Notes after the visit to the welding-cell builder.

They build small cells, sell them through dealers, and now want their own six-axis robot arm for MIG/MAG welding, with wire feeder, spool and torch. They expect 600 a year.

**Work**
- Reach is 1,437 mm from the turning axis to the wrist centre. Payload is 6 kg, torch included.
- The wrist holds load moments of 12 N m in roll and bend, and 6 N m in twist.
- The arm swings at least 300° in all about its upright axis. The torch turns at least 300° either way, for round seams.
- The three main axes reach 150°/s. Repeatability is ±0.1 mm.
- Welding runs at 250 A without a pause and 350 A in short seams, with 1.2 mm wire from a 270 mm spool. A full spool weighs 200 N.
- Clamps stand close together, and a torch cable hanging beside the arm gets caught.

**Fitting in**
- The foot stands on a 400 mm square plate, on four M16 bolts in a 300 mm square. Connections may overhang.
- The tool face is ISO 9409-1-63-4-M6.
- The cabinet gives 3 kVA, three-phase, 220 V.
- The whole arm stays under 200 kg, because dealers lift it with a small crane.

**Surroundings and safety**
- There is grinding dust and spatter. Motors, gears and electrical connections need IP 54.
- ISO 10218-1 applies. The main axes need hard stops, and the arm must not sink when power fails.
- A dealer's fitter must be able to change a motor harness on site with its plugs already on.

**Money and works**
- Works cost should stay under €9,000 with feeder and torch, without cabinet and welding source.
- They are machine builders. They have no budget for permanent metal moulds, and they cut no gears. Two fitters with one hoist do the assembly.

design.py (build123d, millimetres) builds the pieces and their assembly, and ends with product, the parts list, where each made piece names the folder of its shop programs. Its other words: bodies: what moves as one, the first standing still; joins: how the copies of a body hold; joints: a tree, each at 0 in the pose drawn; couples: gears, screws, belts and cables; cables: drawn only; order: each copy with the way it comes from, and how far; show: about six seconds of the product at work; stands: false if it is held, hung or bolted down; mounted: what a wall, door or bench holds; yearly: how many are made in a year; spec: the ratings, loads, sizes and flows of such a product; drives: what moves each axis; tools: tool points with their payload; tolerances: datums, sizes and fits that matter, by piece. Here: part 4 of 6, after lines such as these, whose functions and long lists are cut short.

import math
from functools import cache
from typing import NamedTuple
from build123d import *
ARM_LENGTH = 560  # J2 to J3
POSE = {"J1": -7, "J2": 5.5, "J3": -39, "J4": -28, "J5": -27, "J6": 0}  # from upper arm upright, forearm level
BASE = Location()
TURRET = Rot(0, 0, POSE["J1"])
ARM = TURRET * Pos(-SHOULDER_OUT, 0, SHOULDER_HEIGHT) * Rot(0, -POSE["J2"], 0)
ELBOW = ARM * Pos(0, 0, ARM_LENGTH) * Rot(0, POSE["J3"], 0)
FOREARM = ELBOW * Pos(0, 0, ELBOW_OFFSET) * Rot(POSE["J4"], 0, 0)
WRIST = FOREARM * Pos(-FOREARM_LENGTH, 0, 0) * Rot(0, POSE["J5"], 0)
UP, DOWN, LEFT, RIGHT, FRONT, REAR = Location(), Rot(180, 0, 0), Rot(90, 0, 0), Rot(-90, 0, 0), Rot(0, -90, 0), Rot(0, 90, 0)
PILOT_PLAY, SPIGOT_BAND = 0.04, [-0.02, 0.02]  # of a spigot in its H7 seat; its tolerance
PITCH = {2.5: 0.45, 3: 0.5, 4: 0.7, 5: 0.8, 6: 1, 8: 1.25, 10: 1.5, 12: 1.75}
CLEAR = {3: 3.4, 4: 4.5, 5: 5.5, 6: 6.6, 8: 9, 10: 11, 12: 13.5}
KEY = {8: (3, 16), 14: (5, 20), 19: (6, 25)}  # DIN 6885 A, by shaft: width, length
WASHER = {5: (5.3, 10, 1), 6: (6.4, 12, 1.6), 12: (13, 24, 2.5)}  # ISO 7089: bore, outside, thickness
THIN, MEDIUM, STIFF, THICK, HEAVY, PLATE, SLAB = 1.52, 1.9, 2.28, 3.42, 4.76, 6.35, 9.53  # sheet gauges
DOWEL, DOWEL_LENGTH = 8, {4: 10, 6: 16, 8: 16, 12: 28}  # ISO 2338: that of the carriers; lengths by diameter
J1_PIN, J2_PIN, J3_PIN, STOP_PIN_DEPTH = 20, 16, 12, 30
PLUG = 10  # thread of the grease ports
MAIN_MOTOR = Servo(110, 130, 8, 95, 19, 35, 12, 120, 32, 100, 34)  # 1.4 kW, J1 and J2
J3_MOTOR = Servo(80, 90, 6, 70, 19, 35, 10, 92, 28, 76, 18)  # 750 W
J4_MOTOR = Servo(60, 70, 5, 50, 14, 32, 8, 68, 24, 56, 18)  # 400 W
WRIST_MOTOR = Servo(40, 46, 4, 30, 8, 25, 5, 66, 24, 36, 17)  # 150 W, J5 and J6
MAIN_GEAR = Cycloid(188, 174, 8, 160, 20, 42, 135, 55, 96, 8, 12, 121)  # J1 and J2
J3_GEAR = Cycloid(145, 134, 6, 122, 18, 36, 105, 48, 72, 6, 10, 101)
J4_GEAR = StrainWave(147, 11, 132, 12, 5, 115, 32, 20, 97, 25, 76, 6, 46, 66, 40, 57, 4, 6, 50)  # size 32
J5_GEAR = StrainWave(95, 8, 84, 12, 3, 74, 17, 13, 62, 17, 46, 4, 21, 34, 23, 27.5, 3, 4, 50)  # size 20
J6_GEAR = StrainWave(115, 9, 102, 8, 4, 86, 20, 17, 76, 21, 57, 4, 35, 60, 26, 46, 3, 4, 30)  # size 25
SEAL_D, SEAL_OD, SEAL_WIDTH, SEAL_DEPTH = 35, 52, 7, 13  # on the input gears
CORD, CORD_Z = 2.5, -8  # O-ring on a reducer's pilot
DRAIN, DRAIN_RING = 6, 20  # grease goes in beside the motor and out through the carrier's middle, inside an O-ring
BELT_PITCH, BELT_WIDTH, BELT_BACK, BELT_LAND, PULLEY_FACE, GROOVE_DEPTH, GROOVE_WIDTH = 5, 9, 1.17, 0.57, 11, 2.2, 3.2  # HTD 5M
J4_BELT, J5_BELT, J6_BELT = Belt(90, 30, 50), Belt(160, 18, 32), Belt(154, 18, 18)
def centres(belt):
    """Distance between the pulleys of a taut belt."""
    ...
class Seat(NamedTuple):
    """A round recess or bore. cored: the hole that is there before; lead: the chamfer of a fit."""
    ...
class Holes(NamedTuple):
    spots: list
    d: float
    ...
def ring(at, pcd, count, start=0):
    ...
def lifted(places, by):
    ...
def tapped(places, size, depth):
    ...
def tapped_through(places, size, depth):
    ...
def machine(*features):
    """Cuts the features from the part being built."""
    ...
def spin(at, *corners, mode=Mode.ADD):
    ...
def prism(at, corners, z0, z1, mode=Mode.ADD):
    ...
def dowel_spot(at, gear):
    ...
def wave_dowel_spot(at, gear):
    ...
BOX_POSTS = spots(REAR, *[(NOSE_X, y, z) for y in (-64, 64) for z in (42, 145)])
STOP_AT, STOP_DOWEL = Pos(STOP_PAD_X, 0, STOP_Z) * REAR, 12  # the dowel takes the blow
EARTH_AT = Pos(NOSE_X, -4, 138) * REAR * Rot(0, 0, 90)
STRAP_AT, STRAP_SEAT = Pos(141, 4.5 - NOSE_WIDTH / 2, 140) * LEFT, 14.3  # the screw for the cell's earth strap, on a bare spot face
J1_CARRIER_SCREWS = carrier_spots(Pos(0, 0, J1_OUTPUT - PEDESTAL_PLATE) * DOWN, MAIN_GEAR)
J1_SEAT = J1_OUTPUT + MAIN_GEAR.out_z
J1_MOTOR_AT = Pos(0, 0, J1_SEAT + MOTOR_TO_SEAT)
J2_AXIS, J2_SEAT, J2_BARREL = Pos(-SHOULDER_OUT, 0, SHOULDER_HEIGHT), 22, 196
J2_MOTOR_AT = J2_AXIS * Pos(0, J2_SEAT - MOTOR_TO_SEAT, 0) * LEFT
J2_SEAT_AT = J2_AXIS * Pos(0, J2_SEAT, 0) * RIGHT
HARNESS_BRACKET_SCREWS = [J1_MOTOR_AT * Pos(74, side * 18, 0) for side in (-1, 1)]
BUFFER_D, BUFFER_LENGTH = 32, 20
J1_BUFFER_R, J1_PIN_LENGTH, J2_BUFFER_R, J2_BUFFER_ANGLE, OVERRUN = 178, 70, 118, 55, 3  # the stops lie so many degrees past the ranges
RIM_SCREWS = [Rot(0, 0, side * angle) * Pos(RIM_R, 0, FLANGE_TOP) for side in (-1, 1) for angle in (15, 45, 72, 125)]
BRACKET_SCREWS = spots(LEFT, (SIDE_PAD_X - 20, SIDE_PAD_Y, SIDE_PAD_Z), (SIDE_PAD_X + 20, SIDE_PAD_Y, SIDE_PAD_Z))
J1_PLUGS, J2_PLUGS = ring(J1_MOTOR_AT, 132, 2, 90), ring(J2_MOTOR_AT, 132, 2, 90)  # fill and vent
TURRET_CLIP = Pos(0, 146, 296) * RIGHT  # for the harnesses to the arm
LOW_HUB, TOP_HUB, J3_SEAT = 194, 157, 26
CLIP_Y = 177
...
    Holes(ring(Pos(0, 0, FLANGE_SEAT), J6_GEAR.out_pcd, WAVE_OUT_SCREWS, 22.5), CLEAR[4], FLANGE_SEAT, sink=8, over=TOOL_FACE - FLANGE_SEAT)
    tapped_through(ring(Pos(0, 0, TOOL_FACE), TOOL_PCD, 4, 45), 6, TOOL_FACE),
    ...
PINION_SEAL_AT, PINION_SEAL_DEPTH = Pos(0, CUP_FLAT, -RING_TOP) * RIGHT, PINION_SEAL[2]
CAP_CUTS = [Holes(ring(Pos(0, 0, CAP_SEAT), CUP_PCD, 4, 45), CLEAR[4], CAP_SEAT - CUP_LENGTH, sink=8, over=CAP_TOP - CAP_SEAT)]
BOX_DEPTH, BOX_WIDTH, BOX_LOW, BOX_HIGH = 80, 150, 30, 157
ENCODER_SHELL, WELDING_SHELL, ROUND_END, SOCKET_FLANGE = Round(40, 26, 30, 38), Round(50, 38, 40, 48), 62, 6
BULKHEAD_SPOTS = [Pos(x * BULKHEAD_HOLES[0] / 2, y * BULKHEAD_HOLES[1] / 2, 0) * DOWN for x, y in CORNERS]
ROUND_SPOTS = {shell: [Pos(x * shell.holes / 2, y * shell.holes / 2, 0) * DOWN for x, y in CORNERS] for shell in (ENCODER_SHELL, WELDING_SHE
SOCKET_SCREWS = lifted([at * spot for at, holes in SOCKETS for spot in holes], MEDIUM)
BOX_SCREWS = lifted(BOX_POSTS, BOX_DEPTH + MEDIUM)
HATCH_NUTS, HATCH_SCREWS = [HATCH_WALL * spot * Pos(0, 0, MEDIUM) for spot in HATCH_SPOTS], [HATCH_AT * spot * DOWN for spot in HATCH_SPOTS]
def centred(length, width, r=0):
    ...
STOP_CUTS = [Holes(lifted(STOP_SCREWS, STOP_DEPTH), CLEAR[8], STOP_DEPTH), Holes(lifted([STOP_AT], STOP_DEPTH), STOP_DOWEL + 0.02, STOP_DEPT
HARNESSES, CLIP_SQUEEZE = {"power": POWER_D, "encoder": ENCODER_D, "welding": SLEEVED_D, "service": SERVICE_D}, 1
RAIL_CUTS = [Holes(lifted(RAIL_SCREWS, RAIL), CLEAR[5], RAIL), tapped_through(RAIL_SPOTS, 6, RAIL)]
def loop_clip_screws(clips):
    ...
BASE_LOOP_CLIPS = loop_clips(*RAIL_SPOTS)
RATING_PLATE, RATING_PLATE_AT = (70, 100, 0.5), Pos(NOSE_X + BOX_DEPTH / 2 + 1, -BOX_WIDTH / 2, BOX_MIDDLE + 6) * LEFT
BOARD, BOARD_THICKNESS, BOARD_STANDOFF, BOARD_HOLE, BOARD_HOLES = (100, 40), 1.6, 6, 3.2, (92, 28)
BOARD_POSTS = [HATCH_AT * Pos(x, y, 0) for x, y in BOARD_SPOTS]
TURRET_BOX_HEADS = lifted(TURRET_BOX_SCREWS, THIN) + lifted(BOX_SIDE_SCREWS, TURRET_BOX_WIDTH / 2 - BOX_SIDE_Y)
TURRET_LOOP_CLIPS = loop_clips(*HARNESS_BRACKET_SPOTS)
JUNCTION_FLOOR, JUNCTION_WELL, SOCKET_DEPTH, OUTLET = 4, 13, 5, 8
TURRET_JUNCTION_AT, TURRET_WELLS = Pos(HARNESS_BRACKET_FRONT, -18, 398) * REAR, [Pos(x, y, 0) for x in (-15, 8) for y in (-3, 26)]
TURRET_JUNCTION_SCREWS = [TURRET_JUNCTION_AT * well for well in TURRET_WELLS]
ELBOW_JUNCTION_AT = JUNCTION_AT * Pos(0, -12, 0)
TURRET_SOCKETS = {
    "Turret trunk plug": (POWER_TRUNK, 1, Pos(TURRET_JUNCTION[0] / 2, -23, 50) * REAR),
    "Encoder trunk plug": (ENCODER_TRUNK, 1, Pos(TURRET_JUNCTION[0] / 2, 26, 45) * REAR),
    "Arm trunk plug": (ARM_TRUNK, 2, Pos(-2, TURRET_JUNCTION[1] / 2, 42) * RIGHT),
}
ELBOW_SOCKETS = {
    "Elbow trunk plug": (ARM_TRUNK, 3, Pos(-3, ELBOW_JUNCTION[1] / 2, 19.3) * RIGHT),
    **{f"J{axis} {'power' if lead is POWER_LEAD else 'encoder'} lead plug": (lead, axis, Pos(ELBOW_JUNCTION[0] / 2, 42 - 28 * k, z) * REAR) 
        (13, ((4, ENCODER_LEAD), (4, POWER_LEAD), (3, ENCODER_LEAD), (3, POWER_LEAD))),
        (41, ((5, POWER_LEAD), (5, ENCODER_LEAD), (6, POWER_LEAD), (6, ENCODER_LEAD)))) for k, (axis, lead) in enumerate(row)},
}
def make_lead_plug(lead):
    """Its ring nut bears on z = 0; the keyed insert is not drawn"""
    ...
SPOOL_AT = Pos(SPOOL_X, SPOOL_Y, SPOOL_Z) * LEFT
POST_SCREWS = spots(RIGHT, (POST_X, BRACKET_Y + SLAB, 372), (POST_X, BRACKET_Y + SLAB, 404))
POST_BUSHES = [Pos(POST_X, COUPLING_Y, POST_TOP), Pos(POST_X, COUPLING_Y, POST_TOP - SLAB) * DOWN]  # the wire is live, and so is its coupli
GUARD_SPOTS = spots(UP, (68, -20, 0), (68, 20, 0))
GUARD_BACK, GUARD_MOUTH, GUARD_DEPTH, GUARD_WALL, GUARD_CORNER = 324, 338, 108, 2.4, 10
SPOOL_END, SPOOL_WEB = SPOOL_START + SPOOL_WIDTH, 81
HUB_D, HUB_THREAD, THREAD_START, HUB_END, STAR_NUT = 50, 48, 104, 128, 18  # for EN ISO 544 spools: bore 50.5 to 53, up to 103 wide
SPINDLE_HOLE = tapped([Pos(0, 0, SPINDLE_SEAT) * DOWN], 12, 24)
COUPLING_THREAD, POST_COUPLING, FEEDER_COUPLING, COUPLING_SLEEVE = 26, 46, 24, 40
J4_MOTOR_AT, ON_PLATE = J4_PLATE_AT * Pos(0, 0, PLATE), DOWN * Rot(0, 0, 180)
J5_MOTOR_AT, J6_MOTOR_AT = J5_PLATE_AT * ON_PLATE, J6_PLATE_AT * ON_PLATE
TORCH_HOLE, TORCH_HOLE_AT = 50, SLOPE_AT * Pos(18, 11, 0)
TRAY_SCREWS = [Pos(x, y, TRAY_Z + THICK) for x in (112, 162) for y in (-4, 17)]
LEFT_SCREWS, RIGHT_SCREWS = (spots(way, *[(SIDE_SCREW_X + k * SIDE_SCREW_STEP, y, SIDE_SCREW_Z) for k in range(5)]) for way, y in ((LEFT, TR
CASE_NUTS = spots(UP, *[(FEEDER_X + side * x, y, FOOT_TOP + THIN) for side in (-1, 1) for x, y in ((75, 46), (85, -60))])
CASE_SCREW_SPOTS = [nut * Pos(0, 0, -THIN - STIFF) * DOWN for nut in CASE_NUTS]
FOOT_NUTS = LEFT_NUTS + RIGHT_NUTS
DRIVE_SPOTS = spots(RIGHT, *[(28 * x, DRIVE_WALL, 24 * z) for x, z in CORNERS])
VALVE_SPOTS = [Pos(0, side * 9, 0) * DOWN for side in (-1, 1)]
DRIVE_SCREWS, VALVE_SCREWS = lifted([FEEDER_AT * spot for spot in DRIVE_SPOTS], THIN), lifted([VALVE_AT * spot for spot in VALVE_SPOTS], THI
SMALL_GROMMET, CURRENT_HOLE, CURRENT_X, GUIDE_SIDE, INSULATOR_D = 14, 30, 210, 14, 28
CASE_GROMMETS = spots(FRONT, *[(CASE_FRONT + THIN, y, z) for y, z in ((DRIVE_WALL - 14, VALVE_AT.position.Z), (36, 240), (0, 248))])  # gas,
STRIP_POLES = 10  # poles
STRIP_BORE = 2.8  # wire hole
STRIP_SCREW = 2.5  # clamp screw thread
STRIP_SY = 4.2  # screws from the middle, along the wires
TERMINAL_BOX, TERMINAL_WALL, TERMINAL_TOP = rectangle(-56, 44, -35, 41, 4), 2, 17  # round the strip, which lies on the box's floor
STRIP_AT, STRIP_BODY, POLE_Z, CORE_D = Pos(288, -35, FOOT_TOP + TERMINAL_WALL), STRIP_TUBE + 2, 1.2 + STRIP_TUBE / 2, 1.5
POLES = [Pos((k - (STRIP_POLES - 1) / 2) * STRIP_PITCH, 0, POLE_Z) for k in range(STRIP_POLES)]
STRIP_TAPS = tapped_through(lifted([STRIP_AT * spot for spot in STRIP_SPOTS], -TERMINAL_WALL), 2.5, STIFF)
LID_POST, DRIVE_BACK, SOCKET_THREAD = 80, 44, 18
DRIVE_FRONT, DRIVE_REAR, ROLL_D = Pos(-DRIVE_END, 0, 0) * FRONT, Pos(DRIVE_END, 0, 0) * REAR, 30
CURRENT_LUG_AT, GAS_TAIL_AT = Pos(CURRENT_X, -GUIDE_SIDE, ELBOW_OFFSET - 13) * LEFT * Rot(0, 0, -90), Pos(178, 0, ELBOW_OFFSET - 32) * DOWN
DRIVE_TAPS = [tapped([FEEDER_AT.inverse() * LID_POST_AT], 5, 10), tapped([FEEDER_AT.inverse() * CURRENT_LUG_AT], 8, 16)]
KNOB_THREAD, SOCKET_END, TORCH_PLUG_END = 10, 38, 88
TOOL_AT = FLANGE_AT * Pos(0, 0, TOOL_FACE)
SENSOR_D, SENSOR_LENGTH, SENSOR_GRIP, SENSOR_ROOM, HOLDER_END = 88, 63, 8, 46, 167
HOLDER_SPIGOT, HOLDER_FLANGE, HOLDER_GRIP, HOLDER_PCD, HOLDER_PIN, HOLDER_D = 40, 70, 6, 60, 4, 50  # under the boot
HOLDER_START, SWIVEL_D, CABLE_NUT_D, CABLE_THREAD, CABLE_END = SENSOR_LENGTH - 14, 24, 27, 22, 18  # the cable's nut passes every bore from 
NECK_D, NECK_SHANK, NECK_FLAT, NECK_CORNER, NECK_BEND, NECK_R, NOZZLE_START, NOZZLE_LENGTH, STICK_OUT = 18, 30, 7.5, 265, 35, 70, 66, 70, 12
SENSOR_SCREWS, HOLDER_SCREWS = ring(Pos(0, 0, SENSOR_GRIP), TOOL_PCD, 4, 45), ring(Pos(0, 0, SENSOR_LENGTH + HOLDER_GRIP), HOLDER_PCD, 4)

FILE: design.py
SENSOR_TAPS, HOLDER_PIN_AT = tapped(lifted(HOLDER_SCREWS, -HOLDER_GRIP), 4, 10), ring(Pos(0, 0, SENSOR_LENGTH), HOLDER_PCD, 1, 22.5)[0]
CLAMP_SCREW, CLAMP_AT = 20, Pos(0, NECK_FLAT, 151) * RIGHT
CLAMP_TAP = tapped_through(lifted([CLAMP_AT], HOLDER_D / 2 - NECK_FLAT), 5, (HOLDER_D - NECK_D) / 2 + 1)
SWIVEL_SHOULDER = Pos(0, 0, HOLDER_START - 13)
NOZZLE_AT = Pos(0, 0, NECK_CORNER) * Rot(NECK_BEND, 0, 0) * Pos(0, 0, NOZZLE_START)


def make_collision_sensor():
    with BuildPart() as sensor:
        spin(UP, (30, -5), (TOOL_RECESS - PILOT_PLAY, -5, -0.5), (TOOL_RECESS - PILOT_PLAY, 0), (SENSOR_D, 0, -1), (SENSOR_D - 2, SENSOR_LENGTH, -1), (HOLDER_SPIGOT, SENSOR_LENGTH, -0.5), (HOLDER_SPIGOT, SENSOR_LENGTH - 16), (SENSOR_ROOM, SENSOR_LENGTH - 16), (SENSOR_ROOM, SENSOR_GRIP), (30, SENSOR_GRIP))
        machine(Holes(SENSOR_SCREWS, CLEAR[6], SENSOR_GRIP, sink=11, over=SENSOR_LENGTH), SENSOR_TAPS)
        dowel_slot(HOLDER_PIN_AT, HOLDER_PIN)
        with BuildPart():  # its pin is relieved, and sets only the angle
            spin(Pos(TOOL_PCD / 2, 0, 0), (0, -6), (TOOL_PIN - 0.02, -6, -0.6), (TOOL_PIN - 0.02, 0), (0, 0))
            prism(Pos(TOOL_PCD / 2, 0, 0), centred(3, TOOL_PIN), -6, 0, Mode.INTERSECT)
    return sensor.part


def make_torch_holder():
    z, shank_end, socket = SENSOR_LENGTH, HOLDER_END - NECK_SHANK, SWIVEL_D + RUNNING
    with BuildPart() as holder:
        spin(
            UP, (socket, HOLDER_START), (HOLDER_SPIGOT - PILOT_PLAY, HOLDER_START, -1), (HOLDER_SPIGOT - PILOT_PLAY, z), (HOLDER_FLANGE, z), (HOLDER_FLANGE, z + HOLDER_GRIP), (HOLDER_D, z + HOLDER_GRIP),
            (HOLDER_D, z + 62), (46, z + 82), (HOLDER_D, z + 83), (48, z + 94, 2), (32, z + 96), (30, HOLDER_END, 2), (NECK_D + PILOT_PLAY, HOLDER_END, -0.5), (NECK_D + PILOT_PLAY, shank_end),
            (3, shank_end), (3, HOLDER_START + 20), (socket, HOLDER_START + 20),
        )
        spin(HOLDER_PIN_AT, (0, -5), (HOLDER_PIN, -5, -0.4), (HOLDER_PIN, 0), (0, 0))
        machine(Holes(HOLDER_SCREWS, CLEAR[4], HOLDER_GRIP), CLAMP_TAP)
    return holder.part


def make_torch_swivel():
    """It stays with the cable while J4 and J6 turn the holder."""
    shoulder, face = SWIVEL_SHOULDER.position.Z, HOLDER_START - RUNNING
    with BuildPart() as swivel:
        spin(UP, (3, shoulder - 12), (CABLE_THREAD, shoulder - 12, -1), (CABLE_THREAD, shoulder), (30, shoulder), (30, face), (SWIVEL_D, face), (SWIVEL_D, face + 20), (3, face + 20))
    return swivel.part


def make_cable_nut():
    shoulder = SWIVEL_SHOULDER.position.Z
    with BuildPart() as nut:
        spin(UP, (3, CABLE_END), (CABLE_NUT_D, CABLE_END, -0.5), (CABLE_NUT_D, shoulder, -1), (CABLE_THREAD, shoulder), (CABLE_THREAD, shoulder - 13), (3, shoulder - 13))
    return nut.part


def make_torch_boot():
    z, grip = SENSOR_LENGTH, HOLDER_D - 1.2
    folds = [corner for k, d in enumerate((82, 79, 73)) for corner in ((d, z + 14 * k + 2, 2), (d, z + 14 * k + 11, 2), (d - 9, z + 14 * k + 13.5, 0.5))]
    with BuildPart() as boot:
        spin(UP, (HOLDER_FLANGE + 2, z), (78, z), *folds, (62, z + 56, 4), (53, z + 62), (grip, z + 62), (grip, z + 54), (56, z + 52), (58, z + 41), (68, z + 12), (HOLDER_FLANGE + 2, z + 11))
    return boot.part


def make_torch_neck():
    with BuildPart() as neck:
        with BuildLine():
            FilletPolyline((0, 0, HOLDER_END - NECK_SHANK), (0, 0, NECK_CORNER), NOZZLE_AT.position, radius=NECK_R)
        with BuildSketch(Plane.XY.offset(HOLDER_END - NECK_SHANK)):
            Circle(NECK_D / 2)
            Circle(1.5, mode=Mode.SUBTRACT)
        sweep()
        prism(CLAMP_AT, centred(NECK_D, 10), 0, 3, Mode.SUBTRACT)  # the clamp screw's flat sets the neck's direction
    return neck.part


def make_nozzle():
    """The gas nozzle round the contact tip."""
    end = NOZZLE_LENGTH
    with BuildPart() as nozzle:
        spin(UP, (1.4, 0), (22, 0, -1), (22, end - 24), (17, end), (14, end), (18, end - 24), (18, 16), (8, 16), (8, end - 8), (5, end - 2), (1.4, end - 2))
    return nozzle.part


# ================================================================ where the drives sit in the product
J3_MOTOR_TURNED = J3_MOTOR_AT * Rot(0, 0, 180)  # its plugs look forward
J1_MOTOR_PLACE, J2_MOTOR_PLACE, J3_MOTOR_PLACE = TURRET * J1_MOTOR_AT, TURRET * J2_MOTOR_AT, ELBOW * J3_MOTOR_TURNED
J4_MOTOR_PLACE, J5_MOTOR_PLACE, J6_MOTOR_PLACE = ELBOW * J4_MOTOR_AT, FOREARM * J5_MOTOR_AT, FOREARM * J6_MOTOR_AT
J1_CARRIER, J2_CARRIER, J3_CARRIER = Pos(0, 0, J1_SEAT) * DOWN, ARM * Pos(0, J2_SEAT, 0) * RIGHT, ARM * Pos(0, J3_SEAT, ARM_LENGTH) * RIGHT
J1_CASE, J2_CASE, J3_CASE = TURRET * J1_CARRIER, TURRET * J2_SEAT_AT, ELBOW * J3_SEAT_AT
J4_HOUSING, J5_HOUSING, J6_HOUSING = ELBOW * J4_SEAT_AT, FOREARM * J5_SEAT_AT, WRIST * J6_SEAT_AT
J4_BELT_PLACE = ELBOW * LOBE * Pos(0, 0, J4_BELT_X)
J5_BELT_PLACE = FOREARM * J5_AXIS * Pos(0, J5_BELT_Y, 0) * RIGHT * Rot(0, 0, J5_BELT_ANGLE)
J6_BELT_PLACE = FOREARM * J5_AXIS * Pos(0, J6_BELT_Y, 0) * RIGHT * Rot(0, 0, -J6_BELT_ANGLE)
J4_INPUT, J5_INPUT = ELBOW * LOBE * Pos(0, 0, J4_SEAT) * DOWN, J5_BELT_PLACE * Pos(0, 0, J5_SEAT - J5_BELT_Y) * DOWN
J4_PULLEY_PLACE, J5_PULLEY_PLACE = J4_INPUT * Pos(0, 0, -J4_GEAR.in_z) * DOWN, J5_INPUT * Pos(0, 0, -J5_GEAR.in_z) * DOWN
J4_PINION, J5_PINION, J6_PINION = (place * Pos(centres(belt), 0, 0) * DOWN for place, belt in ((J4_BELT_PLACE, J4_BELT), (J5_BELT_PLACE, J5_BELT), (J6_BELT_PLACE, J6_BELT)))
J6_SHAFT_TURN = -J6_BELT_ANGLE - 360 / J6_BELT.large  # by a tooth of its pulley, so that the pinion's screw looks out of the cup
J6_PULLEY_PLACE = FOREARM * J5_AXIS * Pos(0, J6_BELT_Y, 0) * RIGHT * Rot(0, 0, J6_SHAFT_TURN) * DOWN
J5_ROTOR_PLACE, J6_ROTOR_PLACE, J6_SHAFT_PLACE = lifted([J5_PINION, J6_PINION, J6_PULLEY_PLACE], J5_BELT_Y - J5_PLATE_Y)
QUILL_PLACE, BEVEL_PLACE = WRIST * RIGHT, FOREARM * J5_AXIS * RIGHT * Rot(0, 0, J6_SHAFT_TURN)
CROWN_PLACE = WRIST * Rot((J6_SHAFT_TURN - POSE["J5"]) * PINION_TEETH / CROWN_TEETH, 0, 0) * FRONT
J4_FLEXSPLINE, J5_FLEXSPLINE = FOREARM * Pos(J4_SEAT, 0, 0) * FRONT, WRIST * Pos(0, J5_SEAT, 0) * LEFT
CUP_PLACE, FLANGE = WRIST * CUP_AT, WRIST * Rot(POSE["J6"], 0, 0)
J6_FLEXSPLINE, PINION_SEAL_PLACE = FLANGE * J6_SEAT_AT, CUP_PLACE * PINION_SEAL_AT * Pos(0, 0, PINION_SEAL[2] - PINION_SEAL_DEPTH) * DOWN
TOOL, SPOOL = FLANGE * TOOL_AT, TURRET * SPOOL_AT
SEAL_SEAT, GEAR_END, O_RING_SEAT = Pos(0, 0, SEAL_WIDTH - SEAL_DEPTH) * DOWN, Pos(0, 0, PINION_END) * DOWN, Pos(0, 0, CORD_Z)
GEAR_SCREW = GEAR_END * Pos(0, 0, BONDED_SEAL)  # the seal under its head keeps grease out of the keyway, and so out of the motor
HOSE_CAP_AT = Pos(0, 214, 7) * RIGHT
# on the turret and on the elbow, one screw holds two clips: the arm harness's, and on it that of the two welding lines
TURRET_CLIPS = TURRET_CLIP * Rot(0, 0, -120), TURRET_CLIP * Pos(0, 0, CLIP_TAB) * Rot(0, 0, 90)
ELBOW_CLIPS = ELBOW_CLIP * Rot(0, 0, 180), ELBOW_CLIP * Pos(0, 0, CLIP_TAB) * Rot(0, 0, 15)
TIES = Pos(78, CLIP_Y + 14, 297), Pos(126, 176, 490) * Rot(0, 0, -90)  # the service sleeve to the welding cable
HOSE_TIES = [Pos(85, -112, 377) * Rot(0, 0, -38) * LEFT * Rot(0, 0, 160) * Pos(0, 0, z) for z in (0, 16)]  # J2's power lead to J1's
LEAD_TIE_AT = Pos(-196, -112, 138) * Rot(0, -25, 0) * Rot(50, 0, 0) * Rot(0, 0, 180)  # the two leads of J4
LINKS = {"base": BASE, "turret": TURRET, "upper arm": ARM, "elbow": ELBOW, "forearm": FOREARM, "wrist": WRIST, "flange": FLANGE, "swivel": FLANGE}


class Screws(NamedTuple):
    body: str
    size: int
    length: int
    places: list
    standard: str = "ISO4762"


def on(frame, places):
    return [frame * place for place in places]


def button(*screws):
    return Screws(*screws, "ISO7380")


# Cap screws in the joints are class 12.9, tightened to 70% of yield; to 40% where they clamp aluminium, and to 2 N m in covers. Those that turn, or are too short to keep their preload, are locked.
# So the forearm's washers and the quill's flange press the castings with 112 and 80 MPa, and friction alone carries 400 N m at J4 and 105 N m at J5.
SCREWS = {
    "Stop block screw": Screws("base", 8, 35, STOP_CUTS[0].spots),
    "Board screw": button("base", 3, 5, lifted(BOARD_POSTS, BOARD_STANDOFF + BOARD_THICKNESS)),
    "Hatch screw": button("base", 4, 10, HATCH_SCREWS),
    "Strap screw": button("base", 5, 8, [STRAP_AT]),
    "Earth screw": Screws("base", 5, 10, [EARTH_AT * Pos(0, 0, EARTH_LUG.palm + TOOTHED)]),
    "Rail screw with thread lock": Screws("base", 5, 25, RAIL_CUTS[0].spots),
    "Rail clip screw with thread lock": button("base", 6, 12, loop_clip_screws(BASE_LOOP_CLIPS)),
    "Socket screw": button("base", 4, 8, SOCKET_SCREWS),
    "Connector box screw": button("base", 5, 10, BOX_SCREWS),
    "J1 carrier screw": Screws("base", 12, 40, J1_CARRIER_SCREWS),
    "J1 case screw": Screws("turret", 8, 35, case_screws(J1_CASE, MAIN_GEAR)),
    "J2 case screw": Screws("turret", 8, 35, case_screws(J2_CASE, MAIN_GEAR)),
    "J1 motor screw": Screws("turret", 8, 25, motor_screws(J1_MOTOR_PLACE, MAIN_MOTOR)),
    "J2 motor screw": Screws("turret", 8, 25, motor_screws(J2_MOTOR_PLACE, MAIN_MOTOR)),
    "J1 gear screw with thread lock": Screws("J1 rotor", 6, 35, [J1_MOTOR_PLACE * GEAR_SCREW]),
    "J2 gear screw with thread lock": Screws("J2 rotor", 6, 35, [J2_MOTOR_PLACE * GEAR_SCREW]),
    "J3 gear screw with thread lock": Screws("J3 rotor", 6, 35, [J3_MOTOR_PLACE * GEAR_SCREW]),
    "Rim screw with thread lock": Screws("turret", 4, 12, on(TURRET, RIM_SCREWS)),
    "Harness bracket screw with thread lock": Screws("turret", 6, 16, on(TURRET, lifted(HARNESS_BRACKET_SCREWS, HEAVY))),
    "Bracket clip screw with thread lock": button("turret", 6, 8, on(TURRET, loop_clip_screws(TURRET_LOOP_CLIPS))),
    "Turret junction screw with thread lock": button("turret", 4, 10, on(TURRET, lifted(TURRET_JUNCTION_SCREWS, JUNCTION_FLOOR))),
    "Turret box screw with thread lock": button("turret", 5, 10, on(TURRET, TURRET_BOX_HEADS)),
    "Turret clip screw with thread lock": button("turret", 6, 14, on(TURRET, lifted([TURRET_CLIP], 2 * CLIP_TAB))),
    "Bracket screw with thread lock": Screws("turret", 8, 20, on(TURRET, lifted(BRACKET_SCREWS, SLAB))),
    "Post screw with thread lock": Screws("turret", 8, 18, on(TURRET, POST_SCREWS)),
    "Spindle screw with nylon patch": Screws("turret", 12, 30, [SPOOL * Pos(0, 0, -SLAB) * DOWN]),
    "Guard screw with nylon patch": button("turret", 5, 12, on(SPOOL, lifted(GUARD_SPOTS, GUARD_WALL + WASHER[5][2]))),

    "J2 carrier screw": Screws("upper arm", 12, 40, on(ARM, J2_CARRIER_SCREWS)),
    "J3 carrier screw": Screws("upper arm", 10, 35, on(ARM, J3_CARRIER_SCREWS)),
    "Clip screw with thread lock": button("upper arm", 6, 12, on(ARM, lifted(ARM_CLIPS + INNER_CLIPS, CLIP_TAB))),
    "Arm earth screw": Screws("upper arm", 5, 10, [ARM * ARM_EARTH_AT * Pos(0, 0, EARTH_LUG.palm + TOOTHED)]),
    "J3 case screw": Screws("elbow", 6, 30, case_screws(J3_CASE, J3_GEAR)),
    "J3 motor screw": Screws("elbow", 6, 20, motor_screws(J3_MOTOR_PLACE, J3_MOTOR)),
    "J4 housing screw": Screws("elbow", 5, 30, on(J4_HOUSING, J4_NOSE_CUTS[0].spots)),
    "J4 motor screw with thread lock": Screws("elbow", 5, 14, motor_screws(J4_MOTOR_PLACE, J4_MOTOR)),
    "J4 plate screw with thread lock": Screws("elbow", 5, 16, on(ELBOW, lifted(J4_PLATE_SCREWS, PLATE))),
    "J4 pulley screw with thread lock": Screws("J4 input", 4, 40, on(J4_PULLEY_PLACE, pulley_holes(J4_PULLEY).spots)),
    "J4 set screw with thread lock": Screws("J4 rotor", 4, SET_SCREW, [J4_PINION * set_screw_spot(J4_MOTOR)], "ISO4026"),
    "Elbow cover screw": Screws("elbow", 4, 20, on(ELBOW, ELBOW_COVER_SCREWS)),
    "Guide tube screw with thread lock": button("elbow", 4, 12, on(ELBOW, lifted(J4_TUBE_SCREWS, J4_TUBE_COLLAR + LINER_FLANGE_GRIP))),
    "Junction screw with thread lock": button("elbow", 4, 10, on(ELBOW, lifted(JUNCTION_SCREWS, JUNCTION_FLOOR))),
    "Elbow clip screw with thread lock": button("elbow", 6, 14, on(ELBOW, lifted([ELBOW_CLIP], 2 * CLIP_TAB))),
    "Riser screw with thread lock": Screws("elbow", 8, 20, on(ELBOW, lifted(RISER_SCREWS, PLATE))),
    "Tray screw with thread lock": Screws("elbow", 6, 10, on(ELBOW, TRAY_SCREWS)),
    "Left foot screw with thread lock": button("elbow", 5, 8, on(ELBOW, LEFT_SCREWS)),
    "Right foot screw with thread lock": button("elbow", 5, 8, on(ELBOW, RIGHT_SCREWS)),
    "Feeder case screw with thread lock": button("elbow", 5, 8, on(ELBOW, CASE_SCREW_SPOTS)),
    "Wire drive screw with thread lock": button("elbow", 5, 12, on(ELBOW, DRIVE_SCREWS)),
    "Current screw": Screws("elbow", 8, 20, on(ELBOW, lifted([CURRENT_LUG_AT], CURRENT_LUG.palm + CONICAL_WASHER[2]))),
    "Valve screw with thread lock": button("elbow", 4, 8, on(ELBOW, VALVE_SCREWS)),
    "Strip screw with thread lock": Screws("elbow", 2.5, 12, on(ELBOW, lifted(STRIP_TAPS.spots, TERMINAL_WALL + STRIP_BODY))),
    "Forearm screw with thread lock": Screws("forearm", 6, 25, on(FOREARM, lifted(FOREARM_SCREWS, WASHER[6][2]))),
    "Liner screw with thread lock": Screws("forearm", 5, 16, [FOREARM * LINER_SCREW_AT]),
    "J5 housing screw": Screws("forearm", 3, 16, wave_screws(J5_HOUSING * Pos(0, 0, J5_GEAR.flange), J5_GEAR)),
    "J5 motor screw with thread lock": Screws("forearm", 4, 10, motor_screws(J5_MOTOR_PLACE, WRIST_MOTOR)),
    "J5 plate screw with thread lock": Screws("forearm", 5, 12, on(FOREARM * J5_PLATE_AT, lifted(PLATE_SLOTS, HEAVY))),
    "J5 pulley screw with thread lock": Screws("J5 input", 3, 12, on(J5_PULLEY_PLACE, pulley_holes(J5_PULLEY).spots)),
    "J5 set screw with thread lock": Screws("J5 rotor", 4, SET_SCREW, [J5_PINION * set_screw_spot(WRIST_MOTOR)], "ISO4026"),
    "J6 motor screw with thread lock": Screws("forearm", 4, 10, motor_screws(J6_MOTOR_PLACE, WRIST_MOTOR)),
    "J6 plate screw with thread lock": Screws("forearm", 5, 12, on(FOREARM * J6_PLATE_AT, lifted(PLATE_SLOTS, HEAVY))),
    "J6 set screw with thread lock": Screws("J6 rotor", 4, SET_SCREW, [J6_PINION * set_screw_spot(WRIST_MOTOR)], "ISO4026"),
    "J6 shaft screw with thread lock": Screws("J6 shaft", 4, SET_SCREW, [J6_PULLEY_PLACE * set_screw_spot(WRIST_MOTOR)], "ISO4026"),
    "Pinion screw with thread lock": Screws("J6 shaft", 4, PINION_SCREW, [BEVEL_PLACE * PINION_SCREW_AT], "ISO4026"),
    "Side cover screw": Screws("forearm", 4, 12, on(FOREARM, SIDE_COVER_SCREWS)),
    "Front cover screw": button("forearm", 4, 10, on(FOREARM, lifted(FRONT_COVER_SCREWS, MEDIUM))),
    "Wrist screw with thread lock": Screws("wrist", 4, 16, on(WRIST, WRIST_SCREWS)),
    "J6 housing screw": Screws("wrist", 4, 25, on(J6_HOUSING, J6_NOSE_CUTS[0].spots)),
    "Wrist cap screw": Screws("wrist", 4, 70, on(CUP_PLACE, CAP_CUTS[0].spots)),
    "Crown screw with thread lock": Screws("J6 input", 3, 10, on(CROWN_PLACE, CROWN_SCREWS)),
    "Flange screw with thread lock": Screws("flange", 4, 12, on(FLANGE * FLANGE_AT, TOOL_FLANGE_CUTS[0].spots)),
    "Sensor screw with thread lock": Screws("flange", 6, 16, on(TOOL, SENSOR_SCREWS)),
    "Holder screw with thread lock": Screws("flange", 4, 14, on(TOOL, HOLDER_SCREWS)),
    "Neck clamp screw": Screws("flange", 5, CLAMP_SCREW, on(TOOL, lifted([CLAMP_AT], CLAMP_SCREW))),
}
QUILL_RINGS = "Quill bearing outer ring", "Quill bearing inner ring"
# plug: its kind, its key, its socket in the frame of its link
LEAD_PLUGS = {name: (lead, key, junction * at) for junction, sockets in ((TURRET_JUNCTION_AT, TURRET_SOCKETS), (ELBOW_JUNCTION_AT, ELBOW_SOCKETS)) for name, (lead, key, at) in sockets.items()}
# the other pieces that come in sets
SETS = {
    "Board standoff": BOARD_POSTS,
    "Box standoff": BOX_POSTS,
    "J1 grease plug": on(TURRET, J1_PLUGS),
    "J2 grease plug": on(TURRET, J2_PLUGS),
    "J3 grease plug": on(ELBOW, J3_PLUGS),
    "Arm drain plug": on(ARM, ARM_DRAINS),
    "Hatch clinch nut": HATCH_NUTS,
    **dict.fromkeys(QUILL_RINGS, [QUILL_PLACE * Pos(0, 0, QUILL_START), QUILL_PLACE * Pos(0, 0, QUILL_END) * DOWN]),
    "Hose tie": on(TURRET, HOSE_TIES),
    "Forearm washer": on(FOREARM, FOREARM_SCREWS),
    "Guard washer": on(SPOOL, lifted(GUARD_SPOTS, GUARD_WALL)),
    "Current washer": on(ELBOW, lifted([CURRENT_LUG_AT], CURRENT_LUG.palm)),
    "Post bush": on(TURRET, POST_BUSHES),
    "Harness clip": on(ARM, ARM_CLIPS[1:] + INNER_CLIPS),
    "Cable tie": on(ARM, TIES),
    "Case clinch nut": on(ELBOW, CASE_NUTS),
    "Foot clinch nut": on(ELBOW, FOOT_NUTS),
    "Case grommet": on(ELBOW, CASE_GROMMETS),
    **{name: screws.places for name, screws in SCREWS.items()},
}


def screw(name):
    screws = SCREWS[name]
    return {"ISO4762": make_cap_screw, "ISO7380": make_button_screw, "ISO4026": make_set_screw}[screws.standard](screws.size, screws.length)


def placed_plug(name):
    lead, _, at = LEAD_PLUGS[name]
    return (TURRET if name in TURRET_SOCKETS else ELBOW) * at * make_lead_plug(lead)


def dowel_place(carrier, gear):
    return dowel_spot(carrier * Pos(0, 0, gear.out_z - DOWEL_LENGTH[DOWEL] / 2), gear)[0]


def wave_dowel_place(flexspline, gear):
    return wave_dowel_spot(flexspline * Pos(0, 0, gear.out_z - DOWEL_LENGTH[gear.dowel] / 2), gear)[0]


def drain_ring_place(carrier, gear):
    return carrier * Pos(0, 0, gear.out_z - GLAND + CORD / 2)


# ================================================================ pieces
ORANGE, BLACK, GREY, BLUE = "#f6702f paint", "black paint", "#3c3d42 paint", "#3272dc paint"
STEEL, IRON, DUCTILE, CAST_ALLOY, ALLOY = "mild steel S235", "cast iron", "ductile iron", "aluminium A356", "aluminium 6061-T6"
MADE = {
    "Base": (IRON, ORANGE), "Turret": (DUCTILE, ORANGE), "Upper arm": (DUCTILE, ORANGE),
    **dict.fromkeys(("Elbow", "Elbow cover", "Forearm", "Side cover", "Wrist body"), (CAST_ALLOY, ORANGE)),
    **dict.fromkeys(("J4 nose ring", "J6 nose ring", "Wrist cup", "Wrist cap", "J4 guide tube", "Liner flange"), (ALLOY, ORANGE)),
    **dict.fromkeys(("J4 pulley", "J5 pulley"), (ALLOY, "aluminium")),
    "Forearm liner": ("acetal (POM)", "black plastic"), "Base grommet": ("rubber", "black rubber"), "Crown shim": (STEEL, "ground steel"),
    **dict.fromkeys(("Clip rail", "Harness bracket"), (STEEL, "zinc steel")),
    **dict.fromkeys(("Tool flange", "J6 quill", "J6 guide tube"), ("steel C45", "blackened steel")),
    **dict.fromkeys(("Stop block", "Rim ring", "Turret box", "Front cover"), (STEEL, ORANGE)),
    **dict.fromkeys(("Spool bracket", "Conduit post", "Feeder riser", "Feeder tray", "Feeder foot"), (STEEL, BLACK)),
    **dict.fromkeys(("J4 motor plate", "J5 motor plate", "J6 motor plate"), (STEEL, "blackened steel")),
    "Connector box": (STEEL, GREY), "Feeder case": (STEEL, GREY), "Feeder lid": (STEEL, BLUE), "Battery hatch": (STEEL, "zinc steel"),
    **dict.fromkeys(("Box gasket", "Hatch gasket"), ("foam", "black rubber")),
    "Feeder window": ("acrylic", "clear"), "Spool guard": ("PC", "clear"), "Battery board": ("FR4", "green"),
}
FOLDERS = dict.fromkeys(("J5 motor plate", "J6 motor plate"), "wrist_motor_plate")


def point(place):
    return [round(v, 3) for v in place.position]


def way(place):
    return [round(v, 6) for v in Plane(place).z_dir]


def thread(place, d, length, male=False, pitch=None):
    return {"male": male, "d": d, "pitch": pitch or PITCH[d], "from": point(place), "to": point(place * Pos(0, 0, -length))}


def threads(*features):
    return [thread(spot, f.d, f.depth) for f in features for spot in f.spots]


def unit(name, parts):
    """The parts of one bought unit: each with its material, finish, grams and threads."""
    return {part: {"bought": name, "material": material, "finish": finish, "grams": grams, **({"threads": cut} if cut else {})} for part, (material, finish, grams, *cut) in parts.items()}


def key(name, shaft):
    width, length = KEY[shaft]
    return unit(f"parallel key DIN6885 A {width} x {width} x {length}, steel C45", {name: ("steel C45", "bright steel", round(width**2 * length * 0.0075, 1))})


def dowel(name, d):
    return {name: {"bought": f"ISO2338 {d}x{DOWEL_LENGTH[d]}"}}


def seal(name, sizes, grams):
    return unit("rotary shaft seal {} x {} x {}, type A, nbr".format(*sizes), {name: ("rubber", "black rubber", grams)})


def screw_plug(name):
    return unit(f"screw plug M{PLUG} with sealing collar, hexagon socket 5", {name: (STEEL, "zinc steel", 7, thread(UP, PLUG, PLUG_THREAD, True))})


def servo(joint, motor, rating, grams):
    shaft_end = threads(tapped([Pos(0, 0, -motor.reach) * DOWN], 6, 14)) if motor.shaft == MAIN_MOTOR.shaft else []
    return {
        **unit(f"AC servo motor {motor.side} frame, 220 V, {rating}, 17-bit multi-turn absolute encoder", {
            f"{joint} motor stator": ("steel", "#1e1c1e paint", round(0.56 * grams)), f"{joint} motor rotor": ("steel", "ground steel", round(0.22 * grams), *shaft_end),
            f"{joint} motor brake": ("steel", BLACK, round(0.16 * grams)), f"{joint} motor encoder": ("aluminium", "#2b2c30 paint", round(0.04 * grams)),
            f"{joint} motor power plug": ("PA6", "black plastic", round(motor.side**3 / 50000, 1)), f"{joint} motor encoder plug": ("zinc", "nickel", round(motor.side**3 / 60000, 1)),
        }),
        **key(f"{joint} key", motor.shaft),
    }


def cycloidal(joint, gear, rating, grams):
    return {
        **unit(f"two-stage cycloidal reducer {gear.ratio}:1, {rating}, with angular contact main bearings", {
            f"{joint} reducer case": ("steel", "blackened steel", round(0.3 * grams)), f"{joint} main bearings": ("bearing steel", "ground steel", round(0.08 * grams)),
            f"{joint} reducer carrier": ("steel", "ground steel", round(0.62 * grams), *threads(carrier_holes(gear))), f"{joint} input gear": ("steel", "ground steel", 230),
        }),
        **seal(f"{joint} shaft seal", (SEAL_D, SEAL_OD, SEAL_WIDTH), 18), **screw_plug(f"{joint} grease plug"),
        **unit("bonded seal M6, 6.7 x 11 x 1, nitrile, 400 bar", {f"{joint} bonded seal": ("zinc steel", "zinc steel", 0.35)}),
        f"{joint} O-ring": {"bought": f"ORING {gear.pilot - 2 * GLAND}x{CORD}"}, f"{joint} drain O-ring": {"bought": f"ORING {DRAIN_RING}x{CORD}"},
        **dowel(f"{joint} dowel", DOWEL),
    }


def strain_wave(joint, gear, size, sealing, grams):
    return dowel(f"{joint} dowel", gear.dowel) | unit(f"strain wave reducer size {size}, {gear.ratio}:1, hollow input bore {gear.bore}, {sealing}, with crossed roller bearing", {
        f"{joint} reducer housing": ("steel", "blackened steel", round(0.41 * grams)), f"{joint} crossed roller bearing": ("bearing steel", "ground steel", round(0.1 * grams)),
        f"{joint} flexspline": ("steel", "ground steel", round(0.28 * grams), *threads(output_holes(gear))),
        f"{joint} wave generator": ("steel", "ground steel", round(0.21 * grams), *threads(input_holes(gear))),
    })


def small_pulley(name, belt, motor, grams):
    return unit(f"timing pulley HTD 5M, {belt.small} teeth, bore {motor.shaft}, keyway", {name: ("aluminium", "aluminium", grams, thread(set_screw_spot(motor), 4, SET_SCREW))})


def belt_drive(joint, belt, motor, grams):
    return {
        f"{joint} belt": {"bought": f"timing belt HTD 5M, {BELT_WIDTH} wide, endless, {belt.teeth * BELT_PITCH} long", "material": "rubber", "finish": "black rubber", "grams": round(0.153 * belt.teeth)},
        **small_pulley(f"{joint} motor pulley", belt, motor, grams),
    }


def standoff(name, size, length, stud, material, finish, grams):
    return unit(f"male-female hexagon standoff M{size} x {length} + {stud}, {material}", {name: (material, finish, grams, thread(UP, size, stud, True), thread(Pos(0, 0, length), size, 2 * size))})


def round_connector(name, shell, rating, grams):
    return unit(f"keyed circular connector, flange socket and plug, {rating}", {
        f"{name} socket": ("zinc", "nickel", round(0.37 * grams), *threads(tapped(ROUND_SPOTS[shell], 4, SOCKET_FLANGE))), f"{name} plug": ("zinc", "nickel", round(0.63 * grams)),
    })


def junction(name, sockets, finish, grams, more=""):
    taps = [thread(at, lead.thread, SOCKET_DEPTH + 1, False, 1) for lead, _, at in sockets.values()]
    return unit(f"sealed harness junction block with {len(sockets)} keyed sockets{more}, 250 V", {name: ("PA6", finish, grams, *taps)})


def lead_plug(name):
    lead, key, _ = LEAD_PLUGS[name]
    return unit(f"circular cable plug M{lead.thread} x 1, key position {key}, IP67, {lead.insert}", {name: ("brass", "nickel", round(lead.d**2 * lead.length / 330), thread(UP, lead.thread, SOCKET_DEPTH, True, 1))})


def strip_threads(length, male):
    return [thread(pole * Pos(0, side * STRIP_SY, STRIP_BORE / 2) * DOWN, STRIP_SCREW, length, male) for pole in POLES for side in (-1, 1)]


def stop(name, pin, length):
    return {f"{name} stop pin": {"bought": f"ISO2338 {pin}x{length}"}} | unit(
        f"polyurethane tube {BUFFER_D} x {pin} x {BUFFER_LENGTH}, 90 Shore A", {f"{name} buffer": ("rubber", "black rubber", round((BUFFER_D**2 - pin**2) * BUFFER_LENGTH / 1060))})


def clip(name, bundle):
    return unit(f"cushioned harness clamp {bundle} mm, M6", {name: ("zinc steel", "zinc steel", round(0.6 * bundle))})


def coupling(name, length, colour):
    return unit(f"wire conduit quick coupling M12, {length} long", {name: ("brass", "nickel", 90, thread(UP, 12, COUPLING_THREAD, True)), f"{name} sleeve": ("PVC", f"{colour} plastic", 15)})


BUSH, TRIM = ("PA6", "white plastic", 1.4), ("rubber", "black rubber", 3)
TIE, WHITE_TIE = ("PA6", "black plastic", 0.8), ("PA6", "white plastic", 0.8)
PIECES = {
    **{name: {"folder": FOLDERS.get(name, name.lower().replace(" ", "_")), "material": material, "finish": finish} for name, (material, finish) in MADE.items()},
    **{name: {"bought": f"{s.standard} M{s.size}x{s.length}", "finish": "blackened steel" if s.length >= 30 else "zinc steel"} for name, s in SCREWS.items()},
    **servo("J1", MAIN_MOTOR, "1.4 kW, 4.5 N m, 3000 rpm (4500 at most), with 24 V brake 8 N m", 6600),
    **servo("J2", MAIN_MOTOR, "1.4 kW, 4.5 N m, 3000 rpm (4500 at most), with 24 V brake 8 N m", 6600),
    **servo("J3", J3_MOTOR, "750 W, 2.4 N m, 3000 rpm (4500 at most), with 24 V brake 3.2 N m", 3200),
    **servo("J4", J4_MOTOR, "400 W, 1.27 N m, 3000 rpm (6000 at most), with 24 V brake 1.3 N m", 1600),
    **servo("J5", WRIST_MOTOR, "150 W, 0.48 N m, 3000 rpm (6000 at most), with 24 V brake 0.5 N m", 800),
    **servo("J6", WRIST_MOTOR, "150 W, 0.48 N m, 3000 rpm (6000 at most), with 24 V brake 0.5 N m", 800),
    **cycloidal("J1", MAIN_GEAR, "600 N m", 9500), **cycloidal("J2", MAIN_GEAR, "600 N m", 9500), **cycloidal("J3", J3_GEAR, "245 N m", 4700),
    **strain_wave("J4", J4_GEAR, 32, "sealed", 3700), **strain_wave("J5", J5_GEAR, 20, "sealed", 1100), **strain_wave("J6", J6_GEAR, 25, "open on the input side", 1750),
    **belt_drive("J4", J4_BELT, J4_MOTOR, 63), **belt_drive("J5", J5_BELT, WRIST_MOTOR, 24), **belt_drive("J6", J6_BELT, WRIST_MOTOR, 24),
    **small_pulley("J6 shaft pulley", J6_BELT, WRIST_MOTOR, 24), **key("J6 shaft key", SHAFT_D),
    **unit(f"ground shaft {SHAFT_D} h6 x {SHAFT_LENGTH} with keyseat and flat", {"J6 shaft": ("steel C45", "ground steel", 38)}),
    **unit(f"bearing spacer ring {SHAFT_D} x {SPACER_D} x {SPACER}", {"J6 shaft spacer": ("steel", "ground steel", 0.4)}),
    **unit(f"shim rings {SHAFT_D} x {SPACER_D}, a pack of {PINION_SHIM} in steps of 0.05", {"Pinion shim": ("spring steel", "ground steel", 0.12)}),
    **unit(f"bearing spacer sleeve {SHAFT_D} x {SPACER_D} x {SLEEVE:g}", {"J6 shaft sleeve": ("steel", "ground steel", 10)}),
    **unit(f"spiral bevel pinion, module {MODULE}, {PINION_TEETH} teeth, case hardened and ground, bore {SHAFT_D}", {"J6 bevel pinion": ("steel", "ground steel", 62, thread(PINION_SCREW_AT, 4, PINION_SCREW - 0.5))}),
    **unit(f"spiral bevel ring gear, module {MODULE}, {CROWN_TEETH} teeth, case hardened and ground", {"J6 crown wheel": ("steel", "ground steel", 170)}),
    **seal("J6 pinion seal", PINION_SEAL, 4), **seal("J6 tube seal", TUBE_SEAL, 4), **dict.fromkeys(QUILL_RINGS, {"bought": "BEARING 688"}),
    "J6 tube O-ring": {"bought": f"ORING {J6_TUBE_RING}x{CORD}"},
    **screw_plug("Arm drain plug"), **dowel("Stop block dowel", STOP_DOWEL),
    **unit(f"straight push-in fitting M{PLUG} with sealing collar, for {HOSE} mm tube", {"Drain fitting": ("brass", "nickel", 20, thread(UP, PLUG, PLUG_THREAD, True))}),
    **unit(f"push-in cap for {HOSE} mm tube", {"Drain cap": ("PA6", "black plastic", 4)}),
    **standoff("Box standoff", 5, BOX_DEPTH, 8, "steel", "zinc steel", 34), **standoff("Lid post", 5, LID_POST, 8, "PA6-GF30", "black plastic", 6),
    **unit("heavy-duty connector size 16B, 6 poles 40 A and 36 poles 10 A, 250 V, bulkhead socket and hood", {
        "Power socket": ("aluminium", "#a9abad paint", 290, *threads(tapped(BULKHEAD_SPOTS, 4, SOCKET_FLANGE))), "Power hood": ("aluminium", "#6f7277 paint", 330), "Hood gland": ("brass", "nickel", 70),
    }),
    **round_connector("Encoder", ENCODER_SHELL, "shell 28, 37 poles", 190), **round_connector("Welding", WELDING_SHELL, "shell 36, 400 A pin for 70 mm2, gas passage and 10 poles", 380),
    **stop("Turret", J1_PIN, J1_PIN_LENGTH), **stop("J2", J2_PIN, ARM_PIN_LENGTH), **stop("J3", J3_PIN, ARM_PIN_LENGTH),
    **unit(f"insulating shoulder washer for M12, spigot {BUSH_D} x {BUSH_SPIGOT}", {"Post bush": BUSH, "Inlet bush": BUSH}),
    **unit("bare ring terminal 70 mm2, M8", {"Current terminal": ("copper, tinned", "tin", 28)}),
    **unit("conical washer DIN 6796 for M8, {} x {} x {}".format(*CONICAL_WASHER), {"Current washer": ("spring steel", "zinc steel", 3.1)}),
    **{name: piece for earth in ("Earth", "Box earth", "Turret earth", "Arm earth") for name, piece in (
        unit("bare ring terminal 4 mm2, M5", {f"{earth} terminal": ("copper, tinned", "tin", 1.5)})
        | unit("toothed lock washer DIN 6798 A 5.3", {f"{earth} toothed washer": ("spring steel", "zinc steel", 0.25)})).items()},
    **unit("cable tie 4.8 x 120, black", {"Cable tie": TIE}), **unit("cable tie 4.8 x 120, natural", {"Hose tie": WHITE_TIE}), **unit("cable tie 4.8 x 80, natural", {"Lead tie": WHITE_TIE}),
    **unit("cable tie 4.8 x 160, black", {"Elbow liner tie": TIE, "Forearm liner tie": TIE}),
    **unit(f"ground glass-epoxy insulating tube {LINER_D} x {LINER_BORE} x {LINER_LENGTH}, ends rounded", {"Liner tube": ("FR4", "#b9b36a plastic", 30)}),
    **junction("Turret junction", TURRET_SOCKETS, "#22406e plastic", 380, " and 4 potted leads (30 A for the motors)"), **junction("Elbow junction", ELBOW_SOCKETS, "black plastic", 400),
    **{name: lead_plug(name)[name] for name in LEAD_PLUGS},
    **{name: piece for link in ("Base", "Turret") for harness, d in HARNESSES.items() for name, piece in clip(f"{link} {harness} clip", d - CLIP_SQUEEZE).items()},
    **clip("Harness clip", ONE_CLIP), **clip("Turret clip", ONE_CLIP), **clip("Elbow clip", ONE_CLIP),
    **clip("Arm twin clip", TWIN_CLIP), **clip("Turret twin clip", TWIN_CLIP), **clip("Elbow twin clip", TWIN_CLIP),
    **unit("self-adhesive rubber edge trim for 1.5 mm sheet, cut to 135", {"Left slot trim": TRIM}), **unit("self-adhesive rubber edge trim for 1.5 mm sheet, cut to 130", {"Right slot trim": TRIM}),
    **unit(f"rubber grommet for a {SMALL_GROMMET} mm hole", {"Case grommet": ("rubber", "black rubber", 1)}),
    **unit(f"rubber grommet for a {TORCH_HOLE} mm hole", {"Torch grommet": ("rubber", "black rubber", 3)}),
    **unit(f"rubber grommet for a {CURRENT_HOLE} mm hole", {"Current grommet": ("rubber", "black rubber", 1.5)}),

    **unit("wire spool adapter, 50 mm, with friction brake", {
        "Spindle": ("steel", "zinc steel", 600, *threads(SPINDLE_HOLE)), "Spool hub": ("PA6", "black plastic", 200, thread(Pos(0, 0, HUB_END), HUB_THREAD, HUB_END - THREAD_START, True, 3)),
    }),
    **unit("spool star nut M48 x 3", {"Spool nut": ("PA6", "black plastic", 45, thread(Pos(0, 0, SPOOL_END + STAR_NUT), HUB_THREAD, STAR_NUT, False, 3))}),
    **unit("MIG welding wire 1.2 mm on a D270 spool, a third full", {"Spool": ("PS", "#2e3033 plastic", 580), "Wire coil": ("steel", "copper", 6200)}),
    **coupling("Post coupling", POST_COUPLING, "#e8602c"), **coupling("Feeder coupling", FEEDER_COUPLING, "#c8503c"),
    **unit("four-roll wire drive with 24 V 80 W flat motor and encoder, on an insulating foot", {
        "Wire drive": ("aluminium", "aluminium", 2200, *threads(*DRIVE_TAPS), thread(DRIVE_FRONT, 20, SOCKET_THREAD + 2, False, 1.5), thread(DRIVE_REAR, 12, COUPLING_THREAD - 3)),
        "Feed rolls": ("steel", "ground steel", 300), "Drive insulator": ("PA6-GF30", "black plastic", 112, *threads(tapped(DRIVE_SPOTS, 5, 12))),
    }),
    **unit("solenoid gas valve 2/2, 24 V, 6 mm hose tails", {"Gas valve": ("brass", "brass", 140, *threads(tapped(VALVE_SPOTS, 4, 8)))}),
    **unit("terminal box 100 x 76 x 21, polycarbonate, IP 54, with four sealing cable entries and gasketed snap lid", {"Terminal box": ("PC", "grey plastic", 33), "Terminal lid": ("PC", "grey plastic", 20)}),
    **unit(f"terminal strip, {STRIP_POLES} poles, 2.5 mm2, 450 V, 24 A", {
        "Terminal strip": ("PA6", "white plastic", 8.8), "Strip tubes": ("brass", "brass", 9.6, *strip_threads(0.62, False)), "Strip clamp screws": ("zinc steel", "zinc steel", 3.8, *strip_threads(4.95, True)),
    }),
    **unit("self-adhesive aluminium rating plate {} x {} x {}".format(*RATING_PLATE), {"Rating plate": ("aluminium", "aluminium", 9)}),
    **unit(f"knurled knob 24, stud M5 x {KNOB_THREAD}", {"Lid knob": ("PA6", "black plastic", 12, thread(UP, 5, KNOB_THREAD, True))}),
    **unit("Euro central torch connector, socket with insulating flange and plug, 350 A", {
        "Torch socket": ("brass", "brass", 330, thread(Pos(0, 0, -BUSH_SPIGOT), 20, SOCKET_THREAD, True, 1.5)), "Socket insulator": ("PA6-GF30", "#c9862f plastic", 10), "Torch plug": ("PA6", "black plastic", 140),
    }),
    **unit("hollow collision sensor with break contact, ISO 9409-1-63-4-M6", {"Collision sensor": ("aluminium", "aluminium", 750, *threads(SENSOR_TAPS))}),
    **unit("insulated MIG robot torch holder 350 A, with endless rotary coupling for current, gas, wire and two signal cores", {
        "Torch holder": ("aluminium", "#2c2a2e paint", 520, *threads(CLAMP_TAP)), "Torch swivel": ("brass", "brass", 180, thread(SWIVEL_SHOULDER, CABLE_THREAD, 12, True, 1.5)),
    }),
    **unit(f"union nut M{CABLE_THREAD} x 1.5 of a through-arm torch cable, 350 A", {"Torch cable nut": ("brass", "brass", 45, thread(SWIVEL_SHOULDER, CABLE_THREAD, 13, False, 1.5))}),
    **unit("rubber boot for a torch holder", {"Torch boot": ("rubber", "#2c2a2e plastic", 80)}),
    **unit(f"air-cooled MIG robot torch neck 350 A, {NECK_BEND} degrees, with nozzle and tip", {"Torch neck": ("copper", "#2c2a2e plastic", 340), "Nozzle": ("copper", "copper", 120)}),
    **unit("hardened washer M6, {} x {} x {}, 300 HV".format(*WASHER[6]), {"Forearm washer": ("steel C45", "zinc steel", 1)}), "Coupling nut with thread lock": {"bought": "ISO4032 M12"},
    **dict.fromkeys(("Box earth stud", "Turret earth stud"), {"bought": "STUD M5x10"}), **dict.fromkeys(("Box earth nut", "Turret earth nut"), {"bought": "ISO4032 M5"}),
    "Spindle washer": {"bought": "ISO7089 M12"}, "Guard washer": {"bought": "ISO7089 M5"},
    "Case clinch nut": {"bought": "CLINCH M5"}, "Foot clinch nut": {"bought": "CLINCH M5"}, "Hatch clinch nut": {"bought": "CLINCH M4"}, "Board standoff": {"bought": f"STANDOFF M3x{BOARD_STANDOFF}"},
}


def fit(d, z, size, ra=1.6, at=UP):
    return {"at": point(at * Pos(d / 2, 0, z)), "size": size, "ra": ra}


def level(x, y, z, band):
    """A plane face through this point lies within plus or minus band."""
    return {"at": [x, y, z], "place": band}


def toleranced(cuts, *more, **datums):
    """H7 on milled pilots and seal seats."""
    seats = [f for f in cuts if isinstance(f, Seat) and f.lead and f.depth > 2]
    return {"general": "ISO 2768-mK", **datums, "features": [*(fit(f.d, -f.lead - 1.5, "H7", at=f.at) for f in seats), *more]}


# ================================================================ what moves as one
def copies(*names):
    return [f"{name}-{k + 1}" for name in names for k in range(len(SETS.get(name, [name])))]


def motor_parts(joint):
    return [f"{joint} motor {part}" for part in ("stator", "brake", "encoder", "power plug", "encoder plug")]


def case_parts(joint):
    return [f"{joint} {part}" for part in ("reducer case", "main bearings", "O-ring", "shaft seal", "grease plug")]


def housing_parts(joint):
    return [f"{joint} reducer housing", f"{joint} crossed roller bearing"]


def loop_clip_parts(link):
    return [f"{link} {harness} clip" for harness in HARNESSES]


def earth_parts(name):
    return [f"{name} earth {part}" for part in ("terminal", "toothed washer")]


BODIES = {
    "base": ["Base", "J1 reducer carrier", "J1 dowel", "J1 drain O-ring"],
    "turret": [
        "Turret", *case_parts("J1"), *motor_parts("J1"), *case_parts("J2"), *motor_parts("J2"), "Rim ring", "Turret stop pin", "Turret buffer", "Harness bracket", *loop_clip_parts("Turret"), "Turret box", "Turret junction",
        *TURRET_SOCKETS, "Left slot trim", "Right slot trim", "Turret earth stud", *earth_parts("Turret"), "Turret earth nut", "Turret clip", "Turret twin clip", "Hose tie",
        "Spool bracket", "Conduit post", "Spool guard", "Guard washer", "Spindle washer", "Spindle", "Post bush", "Post coupling", "Post coupling sleeve", "Coupling nut with thread lock",
    ],
    "spool": ["Spool hub", "Spool", "Wire coil", "Spool nut"],
    "upper arm": [
        "Upper arm", "J2 reducer carrier", "J3 reducer carrier", "J2 dowel", "J3 dowel", "J2 drain O-ring", "J3 drain O-ring", "Arm drain plug", "J2 stop pin", "J3 stop pin", "J2 buffer", "J3 buffer",
        "Harness clip", "Arm twin clip", "Cable tie", *earth_parts("Arm"),
    ],
    "elbow": [
        "Elbow", *case_parts("J3"), *motor_parts("J3"), *housing_parts("J4"), *motor_parts("J4"), "J4 motor plate", "J4 belt", "J4 nose ring", "Elbow cover", "J4 guide tube",
        "Liner flange", "Liner tube", "Elbow liner tie", "Elbow junction", *ELBOW_SOCKETS, "Elbow clip", "Elbow twin clip", "Lead tie",
        "Feeder riser", "Feeder tray", "Feeder foot", "Feeder case", "Feeder lid", "Feeder window", "Lid knob", "Wire drive", "Feed rolls", "Gas valve", "Torch socket", "Torch plug",
        "Feeder coupling", "Feeder coupling sleeve", "Case clinch nut", "Foot clinch nut", "Case grommet", "Current grommet", "Current terminal", "Current washer", "Drive insulator", "Socket insulator", "Inlet bush", "Lid post", "Terminal box", "Terminal lid", "Terminal strip", "Strip tubes", "Strip clamp screws",
    ],
    "forearm": [
        "Forearm", "J4 flexspline", "J4 dowel", *housing_parts("J5"), *motor_parts("J5"), "J5 motor plate", "J5 belt", *motor_parts("J6"), "J6 motor plate", "J6 belt", "Side cover", "Front cover", "Torch grommet",
        "Forearm washer", "Forearm liner", "Forearm liner tie",
    ],
    "wrist": ["Wrist body", "J5 flexspline", "J5 dowel", "J6 quill", QUILL_RINGS[0], *housing_parts("J6"), "J6 nose ring", "Wrist cup", "Wrist cap", "J6 pinion seal", "J6 tube seal"],
    "flange": ["Tool flange", "J6 flexspline", "J6 dowel", "J6 guide tube", "J6 tube O-ring", "Collision sensor", "Torch holder", "Torch boot", "Torch neck", "Nozzle"],
    "swivel": ["Torch swivel", "Torch cable nut"],
    **{f"{joint} rotor": [f"{joint} motor rotor", f"{joint} key", f"{joint} input gear", f"{joint} bonded seal"] for joint in ("J1", "J2", "J3")},
    **{f"{joint} rotor": [f"{joint} motor rotor", f"{joint} key", f"{joint} motor pulley"] for joint in ("J4", "J5", "J6")},
    **{f"{joint} input": [f"{joint} wave generator", f"{joint} pulley"] for joint in ("J4", "J5")},
    "J6 shaft": ["J6 shaft", "J6 shaft key", "J6 shaft pulley", "J6 shaft spacer", "J6 shaft sleeve", QUILL_RINGS[1], "Pinion shim", "J6 bevel pinion"],
    "J6 input": ["J6 wave generator", "Crown shim", "J6 crown wheel"],
}
# The wrist's ratings lie below the motor's torque at the wave generator, less the reducer's own drag, times the ratio and 0.8:
#   J4 (2.1 - 0.85) x 50, J5 (0.85 - 0.36) x 50, J6 (0.92 - 0.25) x 30; the drags are those of the class, to be confirmed by the reducers' maker
# joint: from body, to body, its frame with z along the axis, rated and peak N m, degrees a second
AXES = {
    "J1": ("base", "turret", UP, 460, 1300, 175),
    "J2": ("turret", "upper arm", ARM * LEFT, 460, 1300, 175),
    "J3": ("upper arm", "elbow", ELBOW * RIGHT, 200, 600, 185),
    "J4": ("elbow", "forearm", FOREARM * Pos(J4_OUTPUT, 0, 0) * REAR, 35, 105, 330),
    "J5": ("forearm", "wrist", WRIST * RIGHT, 17, 50, 360),
    "J6": ("wrist", "flange", FLANGE * REAR, 15, 45, 600),
}
SPINNING = {
    "J1 rotor": ("turret", J1_MOTOR_PLACE), "J2 rotor": ("turret", J2_MOTOR_PLACE), "J3 rotor": ("elbow", J3_MOTOR_PLACE * DOWN),
    "J4 input": ("elbow", J4_PULLEY_PLACE), "J4 rotor": ("elbow", J4_PINION * DOWN), "J5 input": ("forearm", J5_PULLEY_PLACE), "J5 rotor": ("forearm", J5_PINION * DOWN),
    "J6 input": ("wrist", CROWN_PLACE * DOWN), "J6 shaft": ("wrist", J6_PULLEY_PLACE * DOWN), "J6 rotor": ("forearm", J6_PINION * DOWN), "swivel": ("flange", TOOL * DOWN),
}


def hinge(name, fixed, moving, place, **more):
    return {"name": name, "type": "hinge", "on": fixed, "moves": moving, "at": point(place), "axis": way(place), **more}


def geared(follows, joint, ratio, *between):
    return {"follows": follows, "drive": joint, "ratio": ratio, "between": copies(*between), "unit": True}


# ================================================================ order of assembly
def put(names, place, travel):
    """The pieces come in against z of place."""
    names = [names] if isinstance(names, str) else names
    return {"put": [copy for name in names for copy in ([name] if name.startswith("@") else copies(name))], "from": way(place), "travel": travel}


def drive(name, travel=0):
    """A set of screws, or of other pieces that go in along their own axes."""
    return put(name, SETS[name][0], travel or (SCREWS[name].length + 10 if name in SCREWS else 25))


def one_by_one(name, travel):
    """A set whose axes differ."""
    return [{"put": [copy], "from": way(place), "travel": travel} for copy, place in zip(copies(name), SETS[name])]


def looped(joint):
    # the endless belt is laid over both pulleys with the motor plate slid in, and tensioned by that plate
    return {"put": [f"{joint} belt-1"], "in_place": "threaded"}


def group(name, first, *steps):
    """Builds a group aside, on its first pieces."""
    return {"group": name, "steps": [{"put": copies(*([first] if isinstance(first, str) else first))}, *steps]}
